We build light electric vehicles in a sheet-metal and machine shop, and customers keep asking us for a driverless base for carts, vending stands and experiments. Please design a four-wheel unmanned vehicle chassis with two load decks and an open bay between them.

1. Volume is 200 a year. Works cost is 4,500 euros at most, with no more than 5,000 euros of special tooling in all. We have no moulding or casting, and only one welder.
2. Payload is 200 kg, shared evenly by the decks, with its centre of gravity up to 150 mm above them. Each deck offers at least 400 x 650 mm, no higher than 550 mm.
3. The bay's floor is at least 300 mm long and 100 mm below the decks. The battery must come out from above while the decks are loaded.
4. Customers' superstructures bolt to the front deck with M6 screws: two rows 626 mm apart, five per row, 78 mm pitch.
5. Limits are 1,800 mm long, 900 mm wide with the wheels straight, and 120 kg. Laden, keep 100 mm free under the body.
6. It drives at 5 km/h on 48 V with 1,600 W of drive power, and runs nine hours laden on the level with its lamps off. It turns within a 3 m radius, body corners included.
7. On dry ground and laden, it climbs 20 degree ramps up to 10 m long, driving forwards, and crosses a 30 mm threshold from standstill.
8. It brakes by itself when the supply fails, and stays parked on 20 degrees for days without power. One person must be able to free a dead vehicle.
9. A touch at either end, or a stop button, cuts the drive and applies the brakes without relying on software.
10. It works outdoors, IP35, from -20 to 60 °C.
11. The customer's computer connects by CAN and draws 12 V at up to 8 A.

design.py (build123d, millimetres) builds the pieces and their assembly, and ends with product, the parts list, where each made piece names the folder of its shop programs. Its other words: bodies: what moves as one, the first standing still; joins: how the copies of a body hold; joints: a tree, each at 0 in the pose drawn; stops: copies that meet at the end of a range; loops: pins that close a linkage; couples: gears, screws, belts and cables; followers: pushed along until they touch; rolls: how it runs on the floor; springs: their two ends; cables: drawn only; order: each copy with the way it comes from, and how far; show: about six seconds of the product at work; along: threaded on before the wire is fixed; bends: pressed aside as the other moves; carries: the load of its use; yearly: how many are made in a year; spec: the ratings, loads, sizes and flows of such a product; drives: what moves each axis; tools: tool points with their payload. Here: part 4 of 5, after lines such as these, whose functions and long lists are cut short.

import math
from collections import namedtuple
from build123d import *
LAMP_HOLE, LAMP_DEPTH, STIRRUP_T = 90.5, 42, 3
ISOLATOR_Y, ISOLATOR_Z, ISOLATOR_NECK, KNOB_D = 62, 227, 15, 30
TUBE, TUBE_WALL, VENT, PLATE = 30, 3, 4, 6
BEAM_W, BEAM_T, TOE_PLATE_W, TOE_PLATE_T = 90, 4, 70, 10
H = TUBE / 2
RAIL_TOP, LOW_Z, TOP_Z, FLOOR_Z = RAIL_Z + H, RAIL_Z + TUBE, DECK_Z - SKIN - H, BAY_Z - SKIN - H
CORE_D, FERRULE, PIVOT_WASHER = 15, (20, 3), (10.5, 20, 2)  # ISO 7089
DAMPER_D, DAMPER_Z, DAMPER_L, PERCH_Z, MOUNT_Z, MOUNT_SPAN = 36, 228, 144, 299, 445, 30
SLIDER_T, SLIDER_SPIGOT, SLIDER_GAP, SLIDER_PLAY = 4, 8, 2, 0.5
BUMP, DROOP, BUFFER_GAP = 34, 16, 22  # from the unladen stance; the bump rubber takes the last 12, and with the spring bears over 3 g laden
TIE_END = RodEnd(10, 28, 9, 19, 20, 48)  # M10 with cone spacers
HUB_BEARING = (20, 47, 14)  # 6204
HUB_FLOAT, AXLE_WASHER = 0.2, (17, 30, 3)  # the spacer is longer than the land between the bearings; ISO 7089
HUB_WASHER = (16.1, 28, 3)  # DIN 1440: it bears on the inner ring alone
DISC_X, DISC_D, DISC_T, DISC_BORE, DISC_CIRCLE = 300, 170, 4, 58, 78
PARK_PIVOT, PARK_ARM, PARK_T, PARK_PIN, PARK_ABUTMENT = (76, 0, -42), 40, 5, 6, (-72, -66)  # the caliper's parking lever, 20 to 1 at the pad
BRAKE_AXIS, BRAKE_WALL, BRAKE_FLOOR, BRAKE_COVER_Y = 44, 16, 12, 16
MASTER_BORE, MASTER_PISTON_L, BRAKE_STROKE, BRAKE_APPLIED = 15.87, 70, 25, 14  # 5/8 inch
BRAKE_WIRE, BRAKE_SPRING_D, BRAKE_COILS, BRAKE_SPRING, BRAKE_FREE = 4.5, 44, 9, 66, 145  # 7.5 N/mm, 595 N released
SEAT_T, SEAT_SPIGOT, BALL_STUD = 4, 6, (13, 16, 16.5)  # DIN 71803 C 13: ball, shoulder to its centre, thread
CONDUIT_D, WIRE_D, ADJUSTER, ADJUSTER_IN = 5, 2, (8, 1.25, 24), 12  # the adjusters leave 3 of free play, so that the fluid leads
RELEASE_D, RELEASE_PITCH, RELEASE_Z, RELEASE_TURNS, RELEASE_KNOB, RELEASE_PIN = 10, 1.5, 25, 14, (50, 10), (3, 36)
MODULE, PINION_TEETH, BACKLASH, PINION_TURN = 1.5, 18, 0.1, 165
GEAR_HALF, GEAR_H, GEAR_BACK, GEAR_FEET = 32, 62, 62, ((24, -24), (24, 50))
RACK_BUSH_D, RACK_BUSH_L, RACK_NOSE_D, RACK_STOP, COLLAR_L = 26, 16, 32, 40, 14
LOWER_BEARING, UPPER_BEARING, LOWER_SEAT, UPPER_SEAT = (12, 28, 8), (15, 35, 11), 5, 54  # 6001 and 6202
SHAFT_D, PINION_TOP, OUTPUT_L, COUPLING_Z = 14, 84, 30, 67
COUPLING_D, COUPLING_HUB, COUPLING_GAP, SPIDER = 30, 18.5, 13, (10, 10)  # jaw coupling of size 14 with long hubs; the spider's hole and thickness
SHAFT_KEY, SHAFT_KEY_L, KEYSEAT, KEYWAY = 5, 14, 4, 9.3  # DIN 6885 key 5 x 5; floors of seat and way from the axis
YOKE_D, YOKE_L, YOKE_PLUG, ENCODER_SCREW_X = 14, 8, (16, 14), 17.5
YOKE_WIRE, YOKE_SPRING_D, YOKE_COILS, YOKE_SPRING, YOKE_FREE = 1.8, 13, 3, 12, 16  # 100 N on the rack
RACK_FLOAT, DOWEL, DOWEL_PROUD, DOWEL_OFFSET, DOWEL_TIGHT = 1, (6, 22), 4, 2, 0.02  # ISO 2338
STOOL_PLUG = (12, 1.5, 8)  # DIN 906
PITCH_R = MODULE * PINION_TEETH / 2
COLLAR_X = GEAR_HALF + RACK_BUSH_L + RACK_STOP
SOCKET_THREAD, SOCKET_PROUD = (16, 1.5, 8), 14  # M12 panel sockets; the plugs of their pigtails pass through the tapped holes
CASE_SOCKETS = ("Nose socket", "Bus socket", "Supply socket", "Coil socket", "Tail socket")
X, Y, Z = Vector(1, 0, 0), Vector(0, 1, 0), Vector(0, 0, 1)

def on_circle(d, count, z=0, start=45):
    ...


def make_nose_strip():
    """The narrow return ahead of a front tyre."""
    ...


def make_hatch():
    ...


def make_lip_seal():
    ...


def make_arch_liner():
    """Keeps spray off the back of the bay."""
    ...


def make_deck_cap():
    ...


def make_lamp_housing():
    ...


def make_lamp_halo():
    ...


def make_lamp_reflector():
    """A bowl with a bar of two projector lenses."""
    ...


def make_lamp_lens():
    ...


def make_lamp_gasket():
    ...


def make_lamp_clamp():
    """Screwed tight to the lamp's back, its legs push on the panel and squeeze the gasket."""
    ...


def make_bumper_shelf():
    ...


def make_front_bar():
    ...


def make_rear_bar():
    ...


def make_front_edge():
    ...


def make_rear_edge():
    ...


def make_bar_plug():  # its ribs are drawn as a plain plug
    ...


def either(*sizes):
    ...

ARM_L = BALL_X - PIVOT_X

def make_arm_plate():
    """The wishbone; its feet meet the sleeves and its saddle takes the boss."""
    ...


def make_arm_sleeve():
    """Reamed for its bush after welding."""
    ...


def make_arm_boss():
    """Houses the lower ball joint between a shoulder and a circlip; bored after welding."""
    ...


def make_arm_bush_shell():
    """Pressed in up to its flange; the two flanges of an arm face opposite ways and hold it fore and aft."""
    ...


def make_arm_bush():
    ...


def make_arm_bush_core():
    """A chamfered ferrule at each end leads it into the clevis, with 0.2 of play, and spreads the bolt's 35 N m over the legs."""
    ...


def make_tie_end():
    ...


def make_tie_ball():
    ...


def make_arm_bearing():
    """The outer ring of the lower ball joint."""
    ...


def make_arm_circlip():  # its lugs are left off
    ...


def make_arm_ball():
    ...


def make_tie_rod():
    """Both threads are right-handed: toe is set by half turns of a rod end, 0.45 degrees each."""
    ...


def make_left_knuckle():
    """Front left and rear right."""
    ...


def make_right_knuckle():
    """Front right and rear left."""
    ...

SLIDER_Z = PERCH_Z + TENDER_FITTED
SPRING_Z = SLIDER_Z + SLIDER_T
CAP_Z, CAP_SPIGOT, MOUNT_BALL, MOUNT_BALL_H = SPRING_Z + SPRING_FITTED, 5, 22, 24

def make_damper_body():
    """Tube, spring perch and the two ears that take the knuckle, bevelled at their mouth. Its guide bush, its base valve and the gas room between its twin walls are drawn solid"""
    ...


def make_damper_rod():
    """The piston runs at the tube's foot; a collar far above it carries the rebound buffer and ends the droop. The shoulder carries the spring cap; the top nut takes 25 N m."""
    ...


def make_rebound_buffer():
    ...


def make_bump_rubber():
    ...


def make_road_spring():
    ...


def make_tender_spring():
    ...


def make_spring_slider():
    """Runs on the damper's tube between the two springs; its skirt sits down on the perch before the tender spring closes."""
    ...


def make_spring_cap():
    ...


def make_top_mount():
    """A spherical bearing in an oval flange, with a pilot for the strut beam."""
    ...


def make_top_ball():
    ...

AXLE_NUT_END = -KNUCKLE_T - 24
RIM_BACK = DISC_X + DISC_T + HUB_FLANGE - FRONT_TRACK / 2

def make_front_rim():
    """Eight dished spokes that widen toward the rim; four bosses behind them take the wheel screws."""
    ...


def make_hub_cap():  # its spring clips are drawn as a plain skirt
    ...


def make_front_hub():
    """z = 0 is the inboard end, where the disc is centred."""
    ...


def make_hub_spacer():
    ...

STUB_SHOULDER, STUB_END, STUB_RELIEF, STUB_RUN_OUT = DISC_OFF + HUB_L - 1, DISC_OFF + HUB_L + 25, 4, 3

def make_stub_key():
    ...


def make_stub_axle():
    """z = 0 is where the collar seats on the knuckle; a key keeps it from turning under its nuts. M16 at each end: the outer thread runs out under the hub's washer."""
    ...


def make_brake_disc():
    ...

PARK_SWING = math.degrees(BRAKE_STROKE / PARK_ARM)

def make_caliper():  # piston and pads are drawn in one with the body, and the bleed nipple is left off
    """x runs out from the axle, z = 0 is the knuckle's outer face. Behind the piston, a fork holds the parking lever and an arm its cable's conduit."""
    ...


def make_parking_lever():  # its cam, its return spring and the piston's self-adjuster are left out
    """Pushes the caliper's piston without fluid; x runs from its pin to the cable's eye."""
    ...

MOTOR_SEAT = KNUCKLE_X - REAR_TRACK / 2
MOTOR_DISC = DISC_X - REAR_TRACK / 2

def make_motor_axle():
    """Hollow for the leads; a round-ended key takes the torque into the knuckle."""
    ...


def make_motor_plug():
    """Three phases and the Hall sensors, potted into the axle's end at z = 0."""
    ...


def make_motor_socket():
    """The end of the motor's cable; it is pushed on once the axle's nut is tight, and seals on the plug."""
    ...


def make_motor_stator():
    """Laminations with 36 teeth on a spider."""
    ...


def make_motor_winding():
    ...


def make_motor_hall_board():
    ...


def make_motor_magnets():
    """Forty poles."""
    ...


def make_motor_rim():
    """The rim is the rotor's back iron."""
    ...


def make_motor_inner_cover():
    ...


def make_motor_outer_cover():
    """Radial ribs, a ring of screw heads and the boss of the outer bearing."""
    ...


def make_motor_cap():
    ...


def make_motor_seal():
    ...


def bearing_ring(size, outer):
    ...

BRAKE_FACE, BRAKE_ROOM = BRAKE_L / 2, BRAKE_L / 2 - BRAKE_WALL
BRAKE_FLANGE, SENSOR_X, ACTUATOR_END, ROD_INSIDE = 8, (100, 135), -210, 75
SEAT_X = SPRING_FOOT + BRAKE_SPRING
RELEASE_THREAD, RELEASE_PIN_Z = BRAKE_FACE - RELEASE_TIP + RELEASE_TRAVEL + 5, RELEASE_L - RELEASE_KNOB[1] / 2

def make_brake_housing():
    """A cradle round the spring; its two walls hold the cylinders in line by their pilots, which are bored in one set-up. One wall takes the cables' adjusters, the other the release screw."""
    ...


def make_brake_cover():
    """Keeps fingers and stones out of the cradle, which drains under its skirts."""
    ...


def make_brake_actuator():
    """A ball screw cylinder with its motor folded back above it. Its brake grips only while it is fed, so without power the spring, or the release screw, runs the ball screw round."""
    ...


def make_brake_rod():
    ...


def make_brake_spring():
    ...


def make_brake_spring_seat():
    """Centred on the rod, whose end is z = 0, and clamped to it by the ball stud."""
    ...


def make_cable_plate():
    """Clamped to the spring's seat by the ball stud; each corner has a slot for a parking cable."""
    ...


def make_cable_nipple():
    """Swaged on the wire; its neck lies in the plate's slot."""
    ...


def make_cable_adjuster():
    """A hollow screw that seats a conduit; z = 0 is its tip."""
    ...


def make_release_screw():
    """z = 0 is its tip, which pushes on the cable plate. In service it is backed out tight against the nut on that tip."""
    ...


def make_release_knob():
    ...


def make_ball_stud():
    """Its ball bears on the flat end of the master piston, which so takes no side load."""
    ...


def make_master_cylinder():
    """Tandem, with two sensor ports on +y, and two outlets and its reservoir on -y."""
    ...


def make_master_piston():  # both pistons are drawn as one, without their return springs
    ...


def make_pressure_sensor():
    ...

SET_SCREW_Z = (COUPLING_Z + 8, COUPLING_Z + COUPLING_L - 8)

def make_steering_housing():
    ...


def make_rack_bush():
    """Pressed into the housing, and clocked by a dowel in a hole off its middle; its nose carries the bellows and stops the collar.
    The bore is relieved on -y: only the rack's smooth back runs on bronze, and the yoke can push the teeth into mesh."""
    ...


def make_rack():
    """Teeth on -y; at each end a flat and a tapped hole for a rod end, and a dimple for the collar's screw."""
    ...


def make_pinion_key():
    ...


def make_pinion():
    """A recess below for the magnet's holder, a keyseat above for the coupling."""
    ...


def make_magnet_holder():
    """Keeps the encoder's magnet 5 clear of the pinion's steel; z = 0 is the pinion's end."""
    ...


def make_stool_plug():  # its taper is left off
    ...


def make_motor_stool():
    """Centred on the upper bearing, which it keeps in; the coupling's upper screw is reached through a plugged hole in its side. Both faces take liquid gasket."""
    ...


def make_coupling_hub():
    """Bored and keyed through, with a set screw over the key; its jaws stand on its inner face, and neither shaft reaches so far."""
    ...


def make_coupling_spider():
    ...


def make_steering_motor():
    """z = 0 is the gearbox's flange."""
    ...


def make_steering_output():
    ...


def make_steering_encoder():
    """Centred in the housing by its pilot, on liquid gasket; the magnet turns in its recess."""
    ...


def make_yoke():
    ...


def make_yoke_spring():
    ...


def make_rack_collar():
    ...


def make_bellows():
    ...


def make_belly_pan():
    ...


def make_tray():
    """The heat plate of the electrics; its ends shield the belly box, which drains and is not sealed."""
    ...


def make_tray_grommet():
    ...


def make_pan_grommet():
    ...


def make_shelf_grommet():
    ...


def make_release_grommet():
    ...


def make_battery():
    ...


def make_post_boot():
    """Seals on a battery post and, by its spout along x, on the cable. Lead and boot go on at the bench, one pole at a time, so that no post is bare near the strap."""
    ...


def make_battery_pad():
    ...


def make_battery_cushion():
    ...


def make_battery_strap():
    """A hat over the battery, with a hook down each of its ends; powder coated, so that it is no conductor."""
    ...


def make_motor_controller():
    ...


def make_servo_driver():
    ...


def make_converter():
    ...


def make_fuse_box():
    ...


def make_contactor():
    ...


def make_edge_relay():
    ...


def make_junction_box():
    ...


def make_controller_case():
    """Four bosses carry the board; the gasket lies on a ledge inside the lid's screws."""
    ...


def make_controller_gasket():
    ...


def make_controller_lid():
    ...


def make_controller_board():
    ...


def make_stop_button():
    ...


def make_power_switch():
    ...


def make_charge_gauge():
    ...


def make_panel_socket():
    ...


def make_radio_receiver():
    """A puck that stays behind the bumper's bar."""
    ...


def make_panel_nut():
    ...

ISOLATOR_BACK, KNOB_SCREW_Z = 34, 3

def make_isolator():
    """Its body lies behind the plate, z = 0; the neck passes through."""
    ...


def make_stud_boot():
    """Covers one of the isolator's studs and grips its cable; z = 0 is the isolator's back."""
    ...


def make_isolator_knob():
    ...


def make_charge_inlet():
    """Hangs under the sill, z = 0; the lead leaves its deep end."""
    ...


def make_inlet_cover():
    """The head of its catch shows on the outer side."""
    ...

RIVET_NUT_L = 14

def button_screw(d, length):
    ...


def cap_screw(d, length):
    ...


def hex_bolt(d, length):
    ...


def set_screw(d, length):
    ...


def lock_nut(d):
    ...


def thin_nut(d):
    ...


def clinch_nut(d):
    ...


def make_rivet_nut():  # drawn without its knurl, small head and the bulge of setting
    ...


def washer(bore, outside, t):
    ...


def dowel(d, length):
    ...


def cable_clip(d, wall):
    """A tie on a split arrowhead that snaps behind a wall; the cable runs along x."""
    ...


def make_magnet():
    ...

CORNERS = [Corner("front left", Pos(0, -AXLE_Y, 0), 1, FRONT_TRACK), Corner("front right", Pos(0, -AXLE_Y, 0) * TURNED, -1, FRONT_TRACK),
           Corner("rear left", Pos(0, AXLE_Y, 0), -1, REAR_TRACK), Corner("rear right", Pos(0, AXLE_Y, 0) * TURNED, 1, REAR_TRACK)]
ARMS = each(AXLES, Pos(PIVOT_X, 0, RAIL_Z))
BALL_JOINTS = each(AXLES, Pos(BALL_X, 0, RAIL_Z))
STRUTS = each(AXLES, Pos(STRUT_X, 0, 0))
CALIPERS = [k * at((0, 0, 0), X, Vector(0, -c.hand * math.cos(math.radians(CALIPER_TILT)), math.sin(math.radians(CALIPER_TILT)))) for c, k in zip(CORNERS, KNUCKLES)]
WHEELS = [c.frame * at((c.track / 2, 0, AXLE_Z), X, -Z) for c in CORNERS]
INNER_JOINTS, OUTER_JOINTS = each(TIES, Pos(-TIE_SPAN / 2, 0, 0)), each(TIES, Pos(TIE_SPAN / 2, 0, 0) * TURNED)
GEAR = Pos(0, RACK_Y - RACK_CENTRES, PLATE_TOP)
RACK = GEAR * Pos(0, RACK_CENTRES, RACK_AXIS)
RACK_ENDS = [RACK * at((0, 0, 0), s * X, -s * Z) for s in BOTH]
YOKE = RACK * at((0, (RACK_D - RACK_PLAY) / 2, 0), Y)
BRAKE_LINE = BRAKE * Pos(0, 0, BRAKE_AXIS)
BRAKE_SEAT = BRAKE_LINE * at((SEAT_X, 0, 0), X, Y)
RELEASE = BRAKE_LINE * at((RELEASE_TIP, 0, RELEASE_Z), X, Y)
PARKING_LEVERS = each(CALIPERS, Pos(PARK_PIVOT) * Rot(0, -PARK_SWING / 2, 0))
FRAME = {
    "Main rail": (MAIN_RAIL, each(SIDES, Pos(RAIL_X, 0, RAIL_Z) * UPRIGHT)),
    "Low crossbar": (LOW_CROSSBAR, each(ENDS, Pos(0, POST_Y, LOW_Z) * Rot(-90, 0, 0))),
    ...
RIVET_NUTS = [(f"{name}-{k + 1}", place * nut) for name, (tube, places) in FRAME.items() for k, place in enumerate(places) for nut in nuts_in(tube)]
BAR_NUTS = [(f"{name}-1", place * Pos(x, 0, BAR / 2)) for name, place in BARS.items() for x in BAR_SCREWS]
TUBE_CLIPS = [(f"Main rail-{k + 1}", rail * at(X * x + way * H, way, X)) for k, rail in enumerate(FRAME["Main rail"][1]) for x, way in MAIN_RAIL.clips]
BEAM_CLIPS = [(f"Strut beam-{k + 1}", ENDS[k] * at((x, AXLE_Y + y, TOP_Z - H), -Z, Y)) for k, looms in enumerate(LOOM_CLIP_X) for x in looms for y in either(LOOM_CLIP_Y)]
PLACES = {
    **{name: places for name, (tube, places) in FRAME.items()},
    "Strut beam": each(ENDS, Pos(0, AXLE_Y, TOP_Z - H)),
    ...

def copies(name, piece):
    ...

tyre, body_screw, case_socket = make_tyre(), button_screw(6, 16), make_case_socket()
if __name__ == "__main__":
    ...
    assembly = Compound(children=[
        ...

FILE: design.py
        *copies("Nose strip", make_nose_strip()),  # Nose strip
        *copies("Hatch", make_hatch()),  # Hatch
        *copies("Arch liner", make_arch_liner()),  # Arch liner
        *copies("Deck cap", make_deck_cap()),  # Deck cap
        *copies("Lip seal", make_lip_seal()),  # Lip seal
        *copies("Lamp housing", make_lamp_housing()),  # Lamp housing
        *copies("Lamp halo", make_lamp_halo()),  # Lamp halo
        *copies("Lamp reflector", make_lamp_reflector()),  # Lamp reflector
        *copies("Lamp lens", make_lamp_lens()),  # Lamp lens
        *copies("Lamp clamp", make_lamp_clamp()),  # Lamp clamp
        *copies("Lamp gasket", make_lamp_gasket()),  # Lamp gasket
        *copies("Lamp screw", button_screw(6, 12)),  # Lamp screw
        *copies("Deck screw", body_screw),  # Deck screw
        *copies("Cover screw", body_screw),  # Cover screw
        *copies("Liner screw", body_screw),  # Liner screw
        *copies("Hatch screw", button_screw(6, 10)),  # Hatch screw
        *copies("Hatch nut", clinch_nut(6)),  # Hatch nut
        *copies("Side screw", body_screw),  # Side screw
        *copies("Panel screw", body_screw),  # Panel screw
        *copies("Arch liner screw", body_screw),  # Arch liner screw
        *copies("Bumper shelf", make_bumper_shelf()),  # Bumper shelf
        *copies("Front bar", make_front_bar()),  # Front bar
        *copies("Rear bar", make_rear_bar()),  # Rear bar
        *copies("Front edge", make_front_edge()),  # Front edge
        *copies("Rear edge", make_rear_edge()),  # Rear edge
        *copies("Bar plug", make_bar_plug()),  # Bar plug
        *copies("Bar nut", make_rivet_nut()),  # Bar nut
        *copies("Shelf screw", body_screw),  # Shelf screw
        *copies("Bar screw", body_screw),  # Bar screw
        *copies("Arm plate", make_arm_plate()),  # Arm plate
        *copies("Arm sleeve", make_arm_sleeve()),  # Arm sleeve
        *copies("Arm bush shell", make_arm_bush_shell()),  # Arm bush shell
        *copies("Arm bush", make_arm_bush()),  # Arm bush
        *copies("Arm bush core", make_arm_bush_core()),  # Arm bush core
        *copies("Arm boss", make_arm_boss()),  # Arm boss
        *copies("Arm bearing", make_arm_bearing()),  # Arm bearing
        *copies("Arm circlip", make_arm_circlip()),  # Arm circlip
        *copies("Arm ball", make_arm_ball()),  # Arm ball
        *copies("Ball bolt", hex_bolt(12, 45)),  # Ball bolt
        *copies("Pivot washer", washer(*PIVOT_WASHER)),  # Pivot washer
        *copies("Pivot bolt", hex_bolt(10, 70)),  # Pivot bolt
        *copies("Pivot nut", lock_nut(10)),  # Pivot nut
        *copies("Left knuckle", make_left_knuckle()),  # Left knuckle
        *copies("Right knuckle", make_right_knuckle()),  # Right knuckle
        *copies("Damper body", make_damper_body()),  # Damper body
        *copies("Damper rod", make_damper_rod()),  # Damper rod
        *copies("Rebound buffer", make_rebound_buffer()),  # Rebound buffer
        *copies("Bump rubber", make_bump_rubber()),  # Bump rubber
        *copies("Tender spring", make_tender_spring()),  # Tender spring
        *copies("Spring slider", make_spring_slider()),  # Spring slider
        *copies("Road spring", make_road_spring()),  # Road spring
        *copies("Spring cap", make_spring_cap()),  # Spring cap
        *copies("Top mount", make_top_mount()),  # Top mount
        *copies("Top ball", make_top_ball()),  # Top ball
        *copies("Top nut", lock_nut(10)),  # Top nut
        *copies("Mount screw", cap_screw(8, 16)),  # Mount screw
        *copies("Strut bolt", hex_bolt(8, 55)),  # Strut bolt
        *copies("Strut nut", lock_nut(8)),  # Strut nut
        *copies("Tie rod", make_tie_rod()),  # Tie rod
        *copies("Tie jam nut", thin_nut(10)),  # Tie jam nut
        *copies("Tie end", make_tie_end()),  # Tie end
        *copies("Tie ball", make_tie_ball()),  # Tie ball
        *copies("Tie bolt", cap_screw(10, 35)),  # Tie bolt
        *copies("Front tyre", tyre),  # Front tyre
        *copies("Front rim", make_front_rim()),  # Front rim
        *copies("Hub cap", make_hub_cap()),  # Hub cap
        *copies("Front hub", make_front_hub()),  # Front hub
        *copies("Stub axle", make_stub_axle()),  # Stub axle
        *copies("Stub key", make_stub_key()),  # Stub key
        *copies("Hub spacer", make_hub_spacer()),  # Hub spacer
        *copies("Hub bearing inner", bearing_ring(HUB_BEARING, outer=False)),  # Hub bearing inner
        *copies("Hub bearing outer", bearing_ring(HUB_BEARING, outer=True)),  # Hub bearing outer
        *copies("Hub washer", washer(*HUB_WASHER)),  # Hub washer
        *copies("Hub nut", lock_nut(16)),  # Hub nut
        *copies("Axle washer", washer(*AXLE_WASHER)),  # Axle washer
        *copies("Axle nut", lock_nut(16)),  # Axle nut
        *copies("Brake disc", make_brake_disc()),  # Brake disc
        *copies("Wheel screw", button_screw(8, 35)),  # Wheel screw
        *copies("Disc screw", button_screw(8, 20)),  # Disc screw
        *copies("Caliper", make_caliper()),  # Caliper
        *copies("Parking lever", make_parking_lever()),  # Parking lever
        *copies("Caliper screw", cap_screw(8, 25)),  # Caliper screw
        *copies("Rear tyre", tyre),  # Rear tyre
        *copies("Motor rim", make_motor_rim()),  # Motor rim
        *copies("Motor magnets", make_motor_magnets()),  # Motor magnets
        *copies("Motor inner cover", make_motor_inner_cover()),  # Motor inner cover
        *copies("Motor outer cover", make_motor_outer_cover()),  # Motor outer cover

        *copies("Motor axle", make_motor_axle()),  # Motor axle
        *copies("Motor stator", make_motor_stator()),  # Motor stator
        *copies("Motor winding", make_motor_winding()),  # Motor winding
        *copies("Motor Hall board", make_motor_hall_board()),  # Motor Hall board
        *copies("Motor cap", make_motor_cap()),  # Motor cap
        *copies("Motor seal", make_motor_seal()),  # Motor seal
        *copies("Motor bearing inner", bearing_ring(HUB_BEARING, outer=False)),  # Motor bearing inner
        *copies("Motor bearing outer", bearing_ring(HUB_BEARING, outer=True)),  # Motor bearing outer
        *copies("Motor plug", make_motor_plug()),  # Motor plug
        *copies("Motor socket", make_motor_socket()),  # Motor socket
        *copies("Brake housing", make_brake_housing()),  # Brake housing
        *copies("Brake actuator", make_brake_actuator()),  # Brake actuator
        *copies("Brake rod", make_brake_rod()),  # Brake rod
        *copies("Brake spring", make_brake_spring()),  # Brake spring
        *copies("Brake spring seat", make_brake_spring_seat()),  # Brake spring seat
        *copies("Cable plate", make_cable_plate()),  # Cable plate
        *copies("Cable nipple", make_cable_nipple()),  # Cable nipple
        *copies("Cable adjuster", make_cable_adjuster()),  # Cable adjuster
        *copies("Adjuster nut", thin_nut(8)),  # Adjuster nut
        *copies("Ball stud", make_ball_stud()),  # Ball stud
        *copies("Master cylinder", make_master_cylinder()),  # Master cylinder
        *copies("Master piston", make_master_piston()),  # Master piston
        *copies("Pressure sensor", make_pressure_sensor()),  # Pressure sensor
        *copies("Cylinder screw", cap_screw(6, 20)),  # Cylinder screw
        *copies("Brake foot screw", cap_screw(6, 16)),  # Brake foot screw
        *copies("Release screw", make_release_screw()),  # Release screw
        *copies("Release nut", thin_nut(10)),  # Release nut
        *copies("Release knob", make_release_knob()),  # Release knob
        *copies("Release pin", dowel(RELEASE_PIN[0] + 0.04, RELEASE_PIN[1])),  # Release pin
        *copies("Release grommet", make_release_grommet()),  # Release grommet
        *copies("Brake cover", make_brake_cover()),  # Brake cover
        *copies("Brake cover screw", button_screw(4, 10)),  # Brake cover screw
        *copies("Steering housing", make_steering_housing()),  # Steering housing
        *copies("Pinion", make_pinion()),  # Pinion
        *copies("Rack", make_rack()),  # Rack
        *copies("Steering encoder", make_steering_encoder()),  # Steering encoder
        *copies("Rack bush", make_rack_bush()),  # Rack bush
        *copies("Bellows", make_bellows()),  # Bellows
        *copies("Rack collar", make_rack_collar()),  # Rack collar
        *copies("Collar screw", set_screw(6, 8)),  # Collar screw
        *copies("Lower bearing inner", bearing_ring(LOWER_BEARING, outer=False)),  # Lower bearing inner
        *copies("Lower bearing outer", bearing_ring(LOWER_BEARING, outer=True)),  # Lower bearing outer
        *copies("Upper bearing inner", bearing_ring(UPPER_BEARING, outer=False)),  # Upper bearing inner
        *copies("Upper bearing outer", bearing_ring(UPPER_BEARING, outer=True)),  # Upper bearing outer
        *copies("Magnet holder", make_magnet_holder()),  # Magnet holder
        *copies("Encoder magnet", make_magnet()),  # Encoder magnet
        *copies("Encoder screw", cap_screw(3, 20)),  # Encoder screw
        *copies("Yoke", make_yoke()),  # Yoke
        *copies("Yoke spring", make_yoke_spring()),  # Yoke spring
        *copies("Yoke plug", set_screw(16, 10)),  # Yoke plug
        *copies("Pinion key", make_pinion_key()),  # Pinion key
        *copies("Coupling hub", make_coupling_hub()),  # Coupling hub
        *copies("Coupling spider", make_coupling_spider()),  # Coupling spider
        *copies("Coupling screw", set_screw(6, 6)),  # Coupling screw
        *copies("Motor stool", make_motor_stool()),  # Motor stool
        *copies("Stool plug", make_stool_plug()),  # Stool plug
        *copies("Steering motor", make_steering_motor()),  # Steering motor
        *copies("Steering output", make_steering_output()),  # Steering output
        *copies("Gearbox screw", cap_screw(5, 90)),  # Gearbox screw
        *copies("Gear dowel", dowel(*DOWEL)),  # Gear dowel
        *copies("Housing screw", cap_screw(6, 16)),  # Housing screw
        *copies("Belly pan", make_belly_pan()),  # Belly pan
        *copies("Tray", make_tray()),  # Tray
        *copies("Pan screw", body_screw),  # Pan screw
        *copies("Tray screw", body_screw),  # Tray screw
        *copies("Tray nut", clinch_nut(5)),  # Tray nut
        *copies("Tray grommet", make_tray_grommet()),  # Tray grommet
        *copies("Pan grommet", make_pan_grommet()),  # Pan grommet
        *copies("Shelf grommet", make_shelf_grommet()),  # Shelf grommet
        *copies("Cable clip", cable_clip(2 * CONDUIT_D, TUBE_WALL)),  # Cable clip
        *copies("Loom clip", cable_clip(6, BEAM_T)),  # Loom clip
        *copies("Motor cable clip", cable_clip(9, TUBE_WALL)),  # Motor cable clip
        *copies("Junction box", make_junction_box()),  # Junction box
        *copies("Junction screw", body_screw),  # Junction screw
        *copies("Battery pad", make_battery_pad()),  # Battery pad
        *copies("Battery", make_battery()),  # Battery
        *copies("Plus boot", make_post_boot()),  # Plus boot
        *copies("Minus boot", make_post_boot()),  # Minus boot
        *copies("Battery strap", make_battery_strap()),  # Battery strap
        *copies("Battery cushion", make_battery_cushion()),  # Battery cushion
        *copies("Strap screw", button_screw(5, 10)),  # Strap screw
        *copies("Unit screw", button_screw(5, 10)),  # Unit screw
        *copies("Motor controller", make_motor_controller()),  # Motor controller
        *copies("Steering driver", make_servo_driver()),  # Steering driver
        *copies("Brake driver", make_servo_driver()),  # Brake driver
        *copies("Converter", make_converter()),  # Converter
        *copies("Fuse box", make_fuse_box()),  # Fuse box
        *copies("Contactor", make_contactor()),  # Contactor
        *copies("Edge relay", make_edge_relay()),  # Edge relay
        *copies("Controller case", make_controller_case()),  # Controller case
        *copies("Controller board", make_controller_board()),  # Controller board
        *copies("Controller lid", make_controller_lid()),  # Controller lid
        *copies("Controller gasket", make_controller_gasket()),  # Controller gasket
        *copies("Board screw", cap_screw(3, 6)),  # Board screw
        *copies("Lid screw", button_screw(4, 10)),  # Lid screw
        *copies("Nose socket", case_socket),  # Nose socket
        *copies("Bus socket", case_socket),  # Bus socket
        *copies("Supply socket", case_socket),  # Supply socket
        *copies("Coil socket", case_socket),  # Coil socket
        *copies("Tail socket", case_socket),  # Tail socket
        *copies("Stop button", make_stop_button()),  # Stop button
        *copies("Power switch", make_power_switch()),  # Power switch
        *copies("Charge gauge", make_charge_gauge()),  # Charge gauge
        *copies("CAN socket", make_panel_socket()),  # CAN socket
        *copies("Outlet", make_panel_socket()),  # Outlet
        *copies("Radio receiver", make_radio_receiver()),  # Radio receiver
        *copies("Panel nut", make_panel_nut()),  # Panel nut
        *copies("Isolator", make_isolator()),  # Isolator
        *copies("Isolator knob", make_isolator_knob()),  # Isolator knob
        *copies("Knob screw", set_screw(3, 6)),  # Knob screw
        *copies("Stud boot", make_stud_boot()),  # Stud boot
        *copies("Charge inlet", make_charge_inlet()),  # Charge inlet
        *copies("Inlet cover", make_inlet_cover()),  # Inlet cover
        *copies("Inlet nut", clinch_nut(6)),  # Inlet nut
        *copies("Inlet screw", button_screw(6, 12)),  # Inlet screw
    ])


# ---------------------------------------------------------------- the product

def every(*names):
    return [f"{name}-{k + 1}" for name in names for k in range(len(PLACES[name]))]


def place_of(copy):
    name, _, number = copy.rpartition("-")
    return PLACES[name][int(number) - 1]


def spot(place, *point):
    return [round(v, 3) for v in (place * Pos(*point) if point else place).position]


def way_of(place, way=Z):
    return [round(v, 4) for v in (place * Pos(way)).position - place.position]


def in_corner(corner, *names):
    """The copies of these pieces that stand at one wheel."""
    x, y, _ = spot(corner.frame, 1, 0, 0)
    return [c for c in every(*names) if place_of(c).position.X * x > 0 and place_of(c).position.Y * y > 0]


def joined(kind, name, *others, count=1):
    """Joins each copy of a piece to the nearest copies of others."""
    return [[c, o, kind] for c in every(name) for o in sorted(every(*others), key=lambda o: (place_of(o).position - place_of(c).position).length)[:count]]


def put(pieces, way=Z, travel=60):
    return {"put": pieces, "from": list(way), "travel": travel}


def fit(pieces, travel=40, way=Z):
    """Steps that bring each copy in along one of its own axes; those that come the same way go together."""
    ways = {}
    for copy in pieces:
        ways.setdefault(tuple(way_of(place_of(copy), way)), []).append(copy)
    return [put(together, way, travel) for way, together in ways.items()]


def group(name, *steps):
    return {"group": name, "steps": list(steps)}


def made(material, finish, *names, **more):
    return {name: {"folder": name.lower().replace(" ", "_"), "material": material, "finish": finish, **more} for name in names}


def bought(what, *names, **more):
    return {name: {"bought": what, **more} for name in names}


def part_of(unit, finish, material, grams, **more):
    return {"bought": unit, "finish": finish, "material": material, "grams": grams, **more}


def thread(d, pitch, start, way, length, male=False):
    return {"male": male, "d": d, "pitch": pitch, "from": list(Vector(start)), "to": list(Vector(start) + way * length)}


SHEET, BAR_ALLOY, STEEL = "aluminium 5052-H32", "aluminium 6061-T6", "structural steel S355"
WHITE, BLACK, SLATE, RED = "white paint", "black paint", "#39404a paint", "#c8141e plastic"
HUB_MOTOR = "10 inch brushless hub motor 48 V 800 W with Hall sensors and 90/80-10 tubeless tyre"
FRONT_WHEEL = "10 x 2.50 cast wheel with 90/80-10 tubeless tyre"
GEARMOTOR = "brushless servo motor 48 V 100 W with 50:1 planetary gearbox"
ACTUATOR = "ball screw electric cylinder 48 V 60 W, 600 N, with encoder and power-on holding brake"
MASTER = "tandem brake master cylinder 15.87 mm, 25 mm stroke, with reservoir"
DAMPER, TOP_BEARING = "twin-tube strut damper 36 mm, 16 mm rod, 50 mm stroke, with PTFE guides and rebound buffer", "flanged spherical bearing 10 mm"
CALIPER = "hydraulic scooter brake caliper with pads, 32 mm piston and self-adjusting parking lever"
COUPLING = "jaw coupling size 14, 30 x 50 with long steel hubs, keyed bores 14, spider 64 Shore D, 16 N m"
PARKING_CABLE = "PTFE-lined parking brake cable, 2 mm stainless wire in a 5 mm conduit: "
BUSH, BALL_JOINT = "bonded rubber bush 10 x 25 x 40 with flanged steel shell", "sealed spherical bearing GE 12 FW with cone spacers"
LAMP, INLET_UNIT = "LED halo headlamp 12 V 10 W", "charging inlet 48 V 5 A with cover"
ISOLATOR_UNIT = "sealed battery isolator switch 48 V 100 A, IP67, with its 30 mm knob"
SERVO_DRIVER = "potted servo driver 48 V 10 A with CAN and enable input, IP65"
LOCKED = " with thread lock"
PATCHED = " with nylon patch"  # on the tray, where a liquid lock would crack the units' plastic ears
BARREL = [thread(22, 1.5, (0, 0, 0), -Z, 16, male=True)]

PIECES = {
    **made(BAR_ALLOY, BLACK, *FRAME, "Arm clevis", "Skin standoff", "Toe pillar", "Front bar", "Rear bar"),
    **made(SHEET, BLACK, "Strut beam", "Rack plate", "Toe plate", "Brake plate", "Switch plate", "Nose panel", "Tail panel", "Arch liner", "Bumper shelf", "Belly pan", "Tray", "Battery strap"),
    **made(SHEET, WHITE, "Front deck", "Rear deck", "Side skin", "Bay strip", "Left corner", "Right corner", "Arch strip", "Nose strip", "Bay liner"),
    **made(SHEET, SLATE, "Slope cover", "Hatch"),
    **made(SHEET, "aluminium", "Lamp clamp", "Controller lid", "Brake cover"),
    **made(STEEL, BLACK, "Arm plate", "Arm sleeve", "Arm boss"),
    **made("aluminium 7075-T6", "black anodised aluminium", "Left knuckle", "Right knuckle"),
    **made(BAR_ALLOY, "black anodised aluminium", "Front hub", "Spring cap"),
    **made(BAR_ALLOY, "aluminium", "Steering housing", "Magnet holder", "Motor stool", "Brake housing", "Controller case"),
    **made("free-cutting steel 11SMnPb30", "zinc steel", "Tie rod", "Hub spacer", "Brake spring seat"),
    **made("alloy steel 42CrMo4", "blackened steel", "Stub axle", "Rack", "Pinion"),
    **made("stainless steel 420", "stainless steel", "Brake disc"),
    **made("stainless steel 304", "stainless steel", "Cable plate", "Release screw"),
    **made("acetal (POM)", "black plastic", "Spring slider"),
    **made("phosphor bronze", "bronze", "Rack bush", "Yoke"),
    **made("spring steel", "#c8141e paint", "Road spring", "Tender spring", "Brake spring"),
    **made("spring steel", "blackened steel", "Yoke spring"),
    **made("rubber EPDM", "black rubber", "Battery pad"),
    **made("foam", "black rubber", "Lamp gasket", "Controller gasket", "Battery cushion"),
    **made("FR4", "green plastic", "Controller board"),
    **bought("ISO7380 M6x16" + LOCKED, "Deck screw", "Cover screw", "Side screw", "Panel screw", "Arch liner screw", "Shelf screw", "Pan screw", finish="black zinc flake"),
    **bought("ISO7380 M6x10" + LOCKED, "Hatch screw", finish="black zinc flake"), **bought("ISO7380 M6x12" + LOCKED, "Inlet screw", "Lamp screw", finish="black zinc flake"),
    **bought("ISO7380 M6x16" + LOCKED, "Liner screw", "Bar screw", "Tray screw", "Junction screw", finish="stainless steel"),
    **bought("ISO7380 M5x10" + PATCHED, "Strap screw", "Unit screw"), **bought("ISO7380 M4x10" + LOCKED, "Lid screw", "Brake cover screw"),
    **bought("ISO7380 M8x35" + LOCKED, "Wheel screw"), **bought("ISO7380 M8x20" + LOCKED, "Disc screw"),
    **bought("ISO4762 M3x6" + LOCKED, "Board screw"), **bought("ISO4762 M3x20" + LOCKED, "Encoder screw"), **bought("ISO4762 M5x90" + LOCKED, "Gearbox screw"),
    **bought("ISO4762 M6x16" + LOCKED, "Brake foot screw", "Housing screw"), **bought("ISO4762 M6x20" + LOCKED, "Cylinder screw"), **bought("ISO2338 6x22", "Gear dowel"),
    **bought("ISO4762 M8x16" + LOCKED, "Mount screw"), **bought("ISO4762 M8x25" + LOCKED, "Caliper screw"), **bought("ISO4762 M10x35" + LOCKED, "Tie bolt"),
    **bought("ISO4017 M8x55", "Strut bolt"), **bought("ISO4017 M10x70", "Pivot bolt"), **bought("ISO4017 M12x45" + LOCKED, "Ball bolt"),
    **bought("ISO4026 M3x6", "Knob screw"), **bought("ISO4026 M6x8" + LOCKED, "Collar screw"), **bought("ISO4026 M6x6" + LOCKED, "Coupling screw"), **bought("ISO4026 M16x10" + LOCKED, "Yoke plug"),
    **bought("ISO7040 M8", "Strut nut"), **bought("ISO7040 M10", "Pivot nut", "Top nut"), **bought("ISO7040 M16", "Hub nut", "Axle nut"),
    **bought("ISO4035 M8", "Adjuster nut"), **bought("ISO4035 M10" + LOCKED, "Release nut"),
    **bought("ISO4035 M10", "Tie jam nut"), **bought("ISO7089 M10", "Pivot washer"), **bought("ISO7089 M16", "Axle washer"),
    **bought("CLINCH M5", "Tray nut"), **bought("CLINCH M6", "Hatch nut", "Inlet nut"), **bought("MAGNET 6x3", "Encoder magnet"),
    **bought("BEARING 6204-2RS/C3", "Hub bearing inner", "Hub bearing outer"),
    **bought("BEARING 6001", "Lower bearing inner", "Lower bearing outer"), **bought("BEARING 6202", "Upper bearing inner", "Upper bearing outer"),
    **{name: part_of("knurled rivet nut M6, flush head", "zinc steel", "steel", 3, threads=[thread(6, 1, (0, 0, 0), -Z, RIVET_NUT_L)]) for name in ("Rivet nut", "Bar nut")},
    "Panel nut": part_of("panel nut M22 x 1.5", "black plastic", "PA6", 2, threads=[thread(22, 1.5, (0, 0, 0), Z, 5)]),
    "Lip seal": part_of("self-adhesive closed-cell EPDM foam tape 8 x 4, 704 long", "black rubber", "foam", 3),
    "Deck cap": part_of("blanking grommet 45 mm", "#55595e rubber", "rubber EPDM", 6),
    "Tray grommet": part_of("cable grommet 40 x 3", "black rubber", "rubber EPDM", 5),
    "Pan grommet": part_of("cable grommet 40 x 2", "black rubber", "rubber EPDM", 5),
    "Shelf grommet": part_of("cable grommet 16 x 3", "black rubber", "rubber EPDM", 1),
    "Release grommet": part_of("cable grommet 16 x 2", "black rubber", "rubber EPDM", 1),
    "Cable clip": part_of("push-mount cable tie for a 6.5 hole in 3 mm, drawn to 10 mm", "black plastic", "PA6", 1),
    "Loom clip": part_of("push-mount cable tie for a 6.5 hole in 4 mm, drawn to 6 mm", "black plastic", "PA6", 1),
    "Motor cable clip": part_of("push-mount cable tie for a 6.5 hole in 3 mm, drawn to 9 mm", "black plastic", "PA6", 1),
    "Bar plug": part_of("tube plug 20 x 20", "black plastic", "LDPE", 3),
    "Front edge": part_of("safety sensing edge 22 x 26 with end caps, swept ends", "black rubber", "rubber EPDM", 330),
    "Rear edge": part_of("safety sensing edge 22 x 26 with end caps", "black rubber", "rubber EPDM", 330),
    "Lamp housing": part_of(LAMP, "aluminium", "aluminium", 190, threads=[thread(6, 1, (0, 0, -LAMP_DEPTH), Z, 16)]),
    "Lamp halo": part_of(LAMP, "white plastic", "PC", 20), "Lamp reflector": part_of(LAMP, "chrome", "PC", 40), "Lamp lens": part_of(LAMP, "clear", "PC", 18),
    "Arm bush shell": part_of(BUSH, "zinc steel", "steel", 20), "Arm bush": part_of(BUSH, "black rubber", "rubber NR", 8), "Arm bush core": part_of(BUSH, "zinc steel", "steel", 36),
    "Arm bearing": part_of(BALL_JOINT, "steel", "steel", 13), "Arm ball": part_of(BALL_JOINT, "steel", "steel", 29),
    "Arm circlip": part_of("circlip DIN 472 26 x 1.2", "blackened steel", "spring steel", 1.5, flexible=True),
    "Tie end": part_of("rod end M10 with cone spacers", "zinc steel", "steel", 42, threads=[thread(10, 1.5, (TIE_END.reach, 0, 0), -X, 29, male=True)]),
    "Tie ball": part_of("rod end M10 with cone spacers", "steel", "steel", 18),
    "Damper body": part_of(DAMPER, "black zinc flake", "steel", 560), "Rebound buffer": part_of(DAMPER, "black rubber", "rubber NBR", 3),
    "Damper rod": part_of(DAMPER, "chrome", "steel", 330, threads=[thread(10, 1.5, (0, 0, MOUNT_Z + 26 - DAMPER_Z), -Z, 18, male=True)]),
    "Bump rubber": part_of("bump rubber 34 x 26, bore 16", "black rubber", "rubber NR", 17),
    "Top mount": part_of(TOP_BEARING, "zinc steel", "steel", 150, threads=[thread(8, 1.25, (x, 0, TOP_Z - H - MOUNT_Z), -Z, 13) for x in either(MOUNT_SPAN)]),
    "Top ball": part_of(TOP_BEARING, "steel", "steel", 32),
    "Front tyre": part_of(FRONT_WHEEL, "black rubber", "rubber NR", 2500),
    "Front rim": part_of(FRONT_WHEEL, "aluminium", "aluminium", 2000, inside=BLACK, threads=[thread(8, 1.25, p, Z, 24) for p in on_circle(DISC_CIRCLE, 4, RIM_BACK)]),
    "Hub cap": part_of("wheel centre cap 60 mm", "chrome", "ABS", 14),
    "Hub washer": part_of("washer DIN 1440 16 x 28 x 3", "zinc steel", "steel", 10), "Stub key": part_of("parallel key DIN 6885 A 6 x 6 x 20", "steel", "steel", 5),
    "Caliper": part_of(CALIPER, BLACK, "aluminium", 540), "Parking lever": part_of(CALIPER, "zinc steel", "steel", 25),
    "Cable nipple": part_of(PARKING_CABLE + "its nipple", "stainless steel", "stainless steel", 1.5),
    "Cable adjuster": part_of("hollow cable adjuster M8 for a 5 mm conduit", "zinc steel", "steel", 10, threads=[thread(*ADJUSTER[:2], (0, 0, 0), Z, ADJUSTER[2], male=True)]),
    "Release knob": part_of("flat star knob 50 mm, bore 10, cross hole 3", "yellow paint", "aluminium", 40),
    "Release pin": part_of("coiled spring pin ISO 8750 3 x 36", "stainless steel", "stainless steel", 1.5),
    "Rear tyre": part_of(HUB_MOTOR, "black rubber", "rubber NR", 2500), "Motor rim": part_of(HUB_MOTOR, "#2b2d30 paint", "steel", 2400),
    "Motor magnets": part_of(HUB_MOTOR, "steel", "NdFeB", 540), "Motor stator": part_of(HUB_MOTOR, "steel", "electrical steel", 2900),
    "Motor winding": part_of(HUB_MOTOR, "copper", "copper", 1100), "Motor Hall board": part_of(HUB_MOTOR, "green plastic", "FR4", 4),
    "Motor inner cover": part_of(HUB_MOTOR, "#2b2d30 paint", "aluminium", 650, threads=[thread(8, 1.25, p, Z, 19) for p in on_circle(DISC_CIRCLE, 4, MOTOR_DISC + DISC_T)]),
    "Motor outer cover": part_of(HUB_MOTOR, "#2b2d30 paint", "aluminium", 520), "Motor cap": part_of(HUB_MOTOR, "chrome", "ABS", 15),
    "Motor axle": part_of(HUB_MOTOR, "steel", "steel", 380, threads=[thread(16, 2, (0, 0, MOTOR_SEAT + AXLE_NUT_END), Z, 27, male=True)]),
    "Motor seal": part_of(HUB_MOTOR, "black rubber", "rubber NBR", 6),
    "Motor bearing inner": part_of(HUB_MOTOR, "steel", "steel", 36), "Motor bearing outer": part_of(HUB_MOTOR, "steel", "steel", 70),
    "Motor plug": part_of(HUB_MOTOR, "black plastic", "PA6", 12), "Motor socket": part_of("sealed ten-pole motor cable socket 48 V 45 A, IP66", "black rubber", "TPU", 18),
    "Brake actuator": part_of(ACTUATOR, "dark grey paint", "aluminium", 1250),
    "Brake rod": part_of(ACTUATOR, "chrome", "steel", 160, threads=[thread(8, 1.25, (SEAT_X, 0, 0), -X, 16)]),
    "Ball stud": part_of("ball stud DIN 71803 C 13, M8" + LOCKED, "zinc steel", "steel", 20, threads=[thread(8, 1.25, (0, 0, 0), -Z, BALL_STUD[2], male=True)]),
    "Master cylinder": part_of(MASTER, "aluminium", "aluminium", 420, threads=[thread(10, 1, (x, 22, 0), -Y, 11) for x in SENSOR_X]),
    "Master piston": part_of(MASTER, "steel", "steel", 80),
    "Pressure sensor": part_of("brake pressure sensor 100 bar, 5 V, M10 x 1", "stainless steel", "stainless steel", 45, threads=[thread(10, 1, (0, 0, 0), -Z, 9, male=True)]),
    "Steering motor": part_of(GEARMOTOR, "dark grey paint", "steel", 1750), "Steering output": part_of(GEARMOTOR, "steel", "steel", 70),
    "Steering encoder": part_of("magnetic absolute encoder 12 bit, 5 V", "black plastic", "PBT", 35),
    "Coupling hub": part_of(COUPLING, "steel", "steel", 88, threads=[thread(6, 1, (COUPLING_D / 2, 0, SET_SCREW_Z[0] - COUPLING_Z), -X, COUPLING_D / 2 - KEYWAY)]),
    "Coupling spider": part_of(COUPLING, "green plastic", "TPU", 5),
    "Stool plug": part_of("screw plug DIN 906 M12 x 1.5 with thread sealant", "zinc steel", "steel", 5, threads=[thread(*STOOL_PLUG[:2], (0, 0, 0), -Z, STOOL_PLUG[2], male=True)]),
    "Pinion key": part_of("parallel key DIN 6885 A 5 x 5 x 14", "steel", "steel", 2.5),
    "Rack collar": part_of("shaft collar DIN 705 A 20", "zinc steel", "steel", 52, threads=[thread(6, 1, (0, RACK_NOSE_D / 2, COLLAR_L / 2), -Y, 6)]),
    "Bellows": part_of("rack bellows 32 mm with band clamps, 30 to 110 long", "black rubber", "rubber CR", 22),
    "Battery": part_of("sealed lithium battery 48 V 20 Ah of power cells, IP65, with 100 A protection board and thermistor", "#2f5fa8 plastic", "ABS", 5400),
    **{f"{pole} boot": part_of("sealing right-angle terminal boot for an 18 mm post and 16 mm2 cable, IP67", finish, "rubber EPDM", 6) for pole, finish in (("Plus", "#c8141e rubber"), ("Minus", "black rubber"))},
    "Motor controller": part_of("potted brushless motor controller 48 V 45 A with CAN, IP65", "aluminium", "aluminium", 620),
    "Steering driver": part_of(SERVO_DRIVER, "dark grey paint", "aluminium", 230),
    "Brake driver": part_of(SERVO_DRIVER, "dark grey paint", "aluminium", 230),
    "Converter": part_of("potted DC-DC converter 48 V to 12 V 15 A with two fused outputs, IP65", "aluminium", "aluminium", 280),
    "Fuse box": part_of("sealed fuse box 58 V with 100 A main fuse, six branch fuses and minus bus", "black plastic", "PA6-GF30 V0", 190),
    "Contactor": part_of("sealed contactor 48 V 100 A, coil 12 V 4 W with a second coil socket, mirror contact and precharge resistor", "black plastic", "PBT-GF30 V0", 260),
    "Edge relay": part_of("safety relay for two 8k2 sensing edges, 12 V 2 W, latching, two force-guided contacts 2 A in series and a signal output, category 3, IP65", "yellow plastic", "PC", 160),
    "Junction box": part_of("sealed junction box 12 V with nine keyed sockets", "black plastic", "PBT", 110),
    **{name: part_of(f"M12 panel socket, {kind}, M16 x 1.5, with pigtail and board plug", "nickel", "brass", 25, threads=[thread(*SOCKET_THREAD[:2], (0, 0, 0), -Z, SOCKET_THREAD[2], male=True)])
       for name, kind in zip(CASE_SOCKETS, ("A-coded, 4 poles", "B-coded, 5 poles", "T-coded, 4 poles", "L-coded, 5 poles", "A-coded, 12 poles"))},
    "Stop button": part_of("emergency stop button 22 mm, latching, two NC contacts, sealed front and back, IP67", RED, "PA6", 45, threads=BARREL),
    "Power switch": part_of("latching power switch 22 mm, 12 V 5 A, potted back, IP67", "stainless steel", "stainless steel", 35, threads=BARREL),
    "Charge gauge": part_of("battery charge indicator 22 mm, 12 V, potted back, IP67", "black plastic", "PC", 20, threads=BARREL),
    "CAN socket": part_of("four-pole panel socket 22 mm for CAN, potted back, IP67", "steel", "zinc", 30, threads=BARREL),
    "Outlet": part_of("two-pole panel socket 22 mm, 12 V 10 A, potted back, IP67", "steel", "zinc", 30, threads=BARREL),
    "Radio receiver": part_of("remote control receiver 2.4 GHz, panel mount, antenna inside its puck", "black plastic", "ASA", 40, threads=BARREL),
    "Isolator": part_of(ISOLATOR_UNIT, "black plastic", "PA6-GF30 V0", 110, threads=[thread(22, 1.5, (0, 0, 0), Z, ISOLATOR_NECK, male=True)]),
    "Isolator knob": part_of(ISOLATOR_UNIT, RED, "PA6", 8, threads=[thread(3, 0.5, (0, -11, KNOB_SCREW_Z), Y, 6)]),
    "Stud boot": part_of("terminal boot for a 10 mm stud and 16 mm2 cable", "#c8141e rubber", "rubber EPDM", 3),
    "Charge inlet": part_of(INLET_UNIT, "black plastic", "PA6-GF30 V0", 70),
    "Inlet cover": part_of(INLET_UNIT, "light grey plastic", "PC", 20),
}
PIECES["Stub axle"]["threads"] = [thread(16, 2, (0, 0, AXLE_NUT_END), Z, 25, male=True), thread(16, 2, (0, 0, STUB_END), -Z, STUB_END - STUB_SHOULDER - STUB_RUN_OUT, male=True)]
PIECES["Release screw"]["threads"] = [thread(RELEASE_D, RELEASE_PITCH, (0, 0, 0), Z, RELEASE_THREAD, male=True)]
PIECES["Brake housing"]["threads"] = [thread(RELEASE_D, RELEASE_PITCH, (BRAKE_FACE, 0, BRAKE_AXIS + RELEASE_Z), -X, BRAKE_WALL)]

MOTOR_FIXED = ("Motor axle", "Motor stator", "Motor winding", "Motor Hall board", "Motor bearing inner", "Motor plug")
MOTOR_TURNING = ("Rear tyre", "Motor rim", "Motor magnets", "Motor inner cover", "Motor outer cover", "Motor cap", "Motor seal", "Motor bearing outer")
ARM_SWING = [round(math.degrees(travel / ARM_L), 1) for travel in (-DROOP, BUMP)]

BODIES = {"frame": [], "rack": ["Rack-1", *every("Rack collar", "Collar screw", "Bellows"), "Tie ball-1", "Tie ball-2", "Tie bolt-1", "Tie bolt-2"],
          "pinion": every("Pinion", "Lower bearing inner", "Upper bearing inner", "Magnet holder", "Encoder magnet", "Pinion key", "Coupling hub", "Coupling spider", "Coupling screw", "Steering output"),
          "brake rod": every("Brake rod", "Brake spring seat", "Cable plate", "Cable nipple", "Ball stud"), "master piston": every("Master piston"),
          "release screw": every("Release screw", "Release nut", "Release knob", "Release pin")}
JOINTS = [
    {"name": "steering", "type": "hinge", "on": "frame", "moves": "pinion", "at": spot(GEAR), "axis": [0, 0, 1], "range": [-PINION_TURN, PINION_TURN]},
    {"name": "rack", "type": "slide", "on": "frame", "moves": "rack", "at": spot(RACK), "axis": [1, 0, 0], "range": [-RACK_STOP, RACK_STOP]},
    {"name": "brake", "type": "slide", "on": "frame", "moves": "brake rod", "at": spot(BRAKE_LINE), "axis": [0, 1, 0], "range": [0, BRAKE_STROKE]},
    {"name": "master piston", "type": "slide", "on": "frame", "moves": "master piston", "at": spot(BRAKE_LINE), "axis": [0, 1, 0], "range": [0, BRAKE_STROKE]},
    {"name": "brake release", "type": "screw", "on": "frame", "moves": "release screw", "at": spot(RELEASE), "axis": [0, -1, 0], "pitch": RELEASE_PITCH, "range": [0, 360 * RELEASE_TURNS],
     "holds_by": ["Release screw-1", "Brake housing-1"]},
]
COUPLES = [{"follows": "rack", "drive": "steering", "ratio": -math.radians(PITCH_R), "between": ["Rack-1", "Pinion-1"]}]
FOLLOWERS = [{"joint": "master piston", "between": ["Master piston-1", "Ball stud-1"], "toward": -1}]
LOOPS, SPRINGS = [], [{"copy": "Yoke spring-1", "from": ["frame", spot(YOKE, 0, 0, YOKE_L)], "to": ["frame", spot(YOKE, 0, 0, YOKE_L + YOKE_SPRING)]}]
SPRINGS += [{"copy": f"Bellows-{k + 1}", "from": ["rack", spot(end, 0, 0, COLLAR_X + COLLAR_L)], "to": ["frame", spot(end, 0, 0, GEAR_HALF)]} for k, end in enumerate(RACK_ENDS)]
SPRINGS.append({"copy": "Brake spring-1", "from": ["frame", spot(BRAKE_SEAT, 0, 0, -BRAKE_SPRING)], "to": ["brake rod", spot(BRAKE_SEAT)]})
STOPS = [{"joint": "rack", "at": s * RACK_STOP, "between": [f"Rack collar-{k}", f"Rack bush-{k}"]} for s, k in ((1, 1), (-1, 2))]
STOPS += [{"joint": "brake release", "at": 0, "between": ["Release nut-1", "Brake housing-1"]}, {"joint": "brake release", "at": 360 * RELEASE_TURNS, "between": ["Release knob-1", "Release grommet-1"]}]
for k, c in enumerate(CORNERS):
    arm, knuckle, strut, slider, tie, wheel, lever = (f"{c.name} {link}" for link in ("arm", "knuckle", "strut", "slider", "tie rod", "wheel", "parking lever"))
    top = spot(STRUTS[k], 0, 0, MOUNT_Z)
    BODIES[arm] = in_corner(c, "Arm plate", "Arm sleeve", "Arm boss", "Arm bush shell", "Arm bush", "Arm bearing", "Arm circlip")
    BODIES[knuckle] = in_corner(c, "Left knuckle", "Right knuckle", "Arm ball", "Ball bolt", "Damper body", "Strut bolt", "Strut nut", "Caliper", "Caliper screw", "Axle washer", "Axle nut",
                                "Stub axle", "Stub key", "Hub spacer", "Hub bearing inner", "Hub washer", "Hub nut", "Motor socket", *MOTOR_FIXED) + [f"Tie ball-{k + 5}", f"Tie bolt-{k + 5}"]
    BODIES[strut] = in_corner(c, "Damper rod", "Rebound buffer", "Bump rubber", "Road spring", "Spring cap", "Top ball", "Top nut")
    BODIES[slider], BODIES[lever] = in_corner(c, "Spring slider", "Tender spring"), in_corner(c, "Parking lever")
    BODIES[tie] = in_corner(c, "Tie rod", "Tie end", "Tie jam nut")
    BODIES[wheel] = in_corner(c, "Front tyre", "Front rim", "Hub cap", "Front hub", "Hub bearing outer", "Wheel screw", "Brake disc", "Disc screw", *MOTOR_TURNING)
    JOINTS += [
        {"name": arm, "type": "hinge", "on": "frame", "moves": arm, "at": spot(ARMS[k]), "axis": way_of(c.frame, -Y), "range": ARM_SWING, "holds_by": "load"},
        {"name": f"{c.name} ball joint", "type": "ball", "on": arm, "moves": knuckle, "at": spot(BALL_JOINTS[k]), "axis": [0, 0, 1]},
        {"name": strut, "type": "slide", "on": knuckle, "moves": strut, "at": top, "axis": [0, 0, 1], "range": [-BUMP, DROOP]},
        {"name": tie, "type": "ball", "on": "rack" if k < 2 else "frame", "moves": tie, "at": spot(INNER_JOINTS[k]), "axis": [0, 0, 1]},
        {"name": wheel, "type": "hinge", "on": knuckle, "moves": wheel, "at": spot(WHEELS[k]), "axis": [1, 0, 0]},
        {"name": slider, "type": "slide", "on": knuckle, "moves": slider, "at": spot(STRUTS[k], 0, 0, SLIDER_Z), "axis": [0, 0, 1], "range": [-SLIDER_GAP, DROOP]},
        {"name": lever, "type": "hinge", "on": knuckle, "moves": lever, "at": spot(PARKING_LEVERS[k]), "axis": way_of(CALIPERS[k], Y), "range": [0, round(PARK_SWING, 2)]},
    ]
    COUPLES.append({"follows": lever, "drive": "brake", "ratio": math.degrees(1 / PARK_ARM), "cable": True})
    FOLLOWERS.append({"joint": slider, "between": [f"Spring slider-{k + 1}", f"Road spring-{k + 1}"], "toward": 1})
    LOOPS += [{"between": [strut, "frame"], "at": top, "type": "ball"}, {"between": [tie, knuckle], "at": spot(OUTER_JOINTS[k]), "type": "ball"}]
    SPRINGS += [{"copy": f"Tender spring-{k + 1}", "from": [knuckle, spot(STRUTS[k], 0, 0, PERCH_Z)], "to": [slider, spot(STRUTS[k], 0, 0, SLIDER_Z)]},
                {"copy": f"Road spring-{k + 1}", "from": [slider, spot(STRUTS[k], 0, 0, SPRING_Z)], "to": [strut, spot(STRUTS[k], 0, 0, CAP_Z)]}]
    STOPS.append({"joint": slider, "at": -SLIDER_GAP, "between": [f"Spring slider-{k + 1}", f"Damper body-{k + 1}"]})
    STOPS += [{"joint": strut, "at": end, "between": [f"Damper body-{k + 1}", f"Damper rod-{k + 1}"]} for end in (-BUMP, DROOP)]

JOINS = [
    # the frame, TIG welded in a fixture
    *(join for name in ("Low crossbar", "Bay sill", "Rack plate", "Toe plate", "Brake plate") for join in joined("weld", name, "Main rail", count=2)),
    *joined("weld", "Corner post", "Low crossbar", "Top crossbar", count=2), *joined("weld", "Bay post", "Bay sill"), *joined("weld", "Bay post", "Bay crossbar"), *joined("weld", "Bay post", "Floor rail"),
    *(join for rail in ("Front deck rail", "Rear deck rail") for other in ("Top crossbar", "Bay crossbar", "Strut beam") for join in joined("weld", rail, other)),
    *joined("weld", "Outrigger", "Floor rail"), *joined("weld", "Outrigger", "Sill rail"), *joined("weld", "Sill hanger", "Sill rail"), *joined("weld", "Switch plate", "Sill rail"),
    *joined("weld", "Arm clevis", "Main rail"), *joined("weld", "Skin standoff", "Sill hanger", "Corner post"), *joined("weld", "Toe pillar", "Toe plate"),
    # the side skins, TIG welded inside and dressed flush; the lower arms, MAG welded in a jig
    *([f"{strip}-{k}", f"Side skin-{k}", "weld"] for k in (1, 2) for strip in ("Bay strip", "Nose strip", "Left corner", "Right corner")),
    *([strip, f"Side skin-{k // 3 + 1}", "weld"] for k, strip in enumerate(every("Arch strip"))),
    *joined("weld", "Arm sleeve", "Arm plate"), *joined("weld", "Arm boss", "Arm plate"),
    *([f"Rivet nut-{k + 1}", tube, "crimp"] for k, (tube, place) in enumerate(RIVET_NUTS)),
    *([f"Bar nut-{k + 1}", bar, "crimp"] for k, (bar, place) in enumerate(BAR_NUTS)),
    *([nut, "Bay liner-1" if place_of(nut).position.X > 0 else "Bay liner-2", "press"] for nut in every("Hatch nut")),
    *([nut, "Side skin-2", "press"] for nut in every("Inlet nut")), *joined("press", "Tray nut", "Tray"), *joined("snap", "Tray grommet", "Tray"), *joined("snap", "Pan grommet", "Belly pan"),
    *([f"Shelf grommet-{k}", f"Bumper shelf-{k}", "snap"] for k in (1, 2)),
    ["Deck cap-1", "Front deck-1", "snap"], ["Deck cap-2", "Rear deck-1", "snap"], *joined("snap", "Release grommet", "Tail panel"),
    *joined("press", "Bar plug", "Front bar", "Rear bar"), *joined("glue", "Front edge", "Front bar"), *joined("glue", "Rear edge", "Rear bar"),
    *joined("press", "Arm bush shell", "Arm sleeve"), *joined("press", "Arm bearing", "Arm boss"), *joined("snap", "Arm circlip", "Arm boss"), *joined("press", "Bump rubber", "Damper rod"),
    *joined("press", "Motor socket", "Motor plug"), *joined("press", "Stud boot", "Isolator"), *joined("press", "Plus boot", "Battery"), *joined("press", "Minus boot", "Battery"),
    *joined("press", "Hub bearing outer", "Front hub"),  # with anaerobic retaining compound
    *joined("press", "Hub cap", "Front rim"), *joined("press", "Release pin", "Release knob"), *joined("press", "Release pin", "Release screw"),
    *joined("press", "Rack bush", "Steering housing"), *joined("press", "Gear dowel", "Steering housing"),
    *([f"Bellows-{k}", f"Rack collar-{k}", "press"] for k in (1, 2)),  # stretched on and held by its band clamp
    *joined("press", "Lower bearing outer", "Steering housing"), *joined("press", "Upper bearing outer", "Steering housing"),
    *joined("press", "Lower bearing inner", "Pinion"), *joined("press", "Upper bearing inner", "Pinion"), *joined("glue", "Magnet holder", "Pinion"), *joined("glue", "Encoder magnet", "Magnet holder"),

    *joined("glue", "Lamp reflector", "Lamp housing"), *joined("glue", "Lamp halo", "Lamp housing"), *joined("glue", "Lamp lens", "Lamp reflector"),  # bonded as sold
    *joined("glue", "Battery pad", "Tray"), *joined("glue", "Battery cushion", "Battery strap"), *joined("glue", "Lamp gasket", "Nose panel"),  # self-adhesive
    ["Lip seal-1", "Nose panel-1", "glue"], ["Lip seal-2", "Tail panel-1", "glue"],  # self-adhesive
    *([clip, holder, "snap"] for clip, (holder, place) in zip(every("Cable clip", "Loom clip"), TUBE_CLIPS + BEAM_CLIPS)), *joined("snap", "Motor cable clip", "Bay sill"),
]
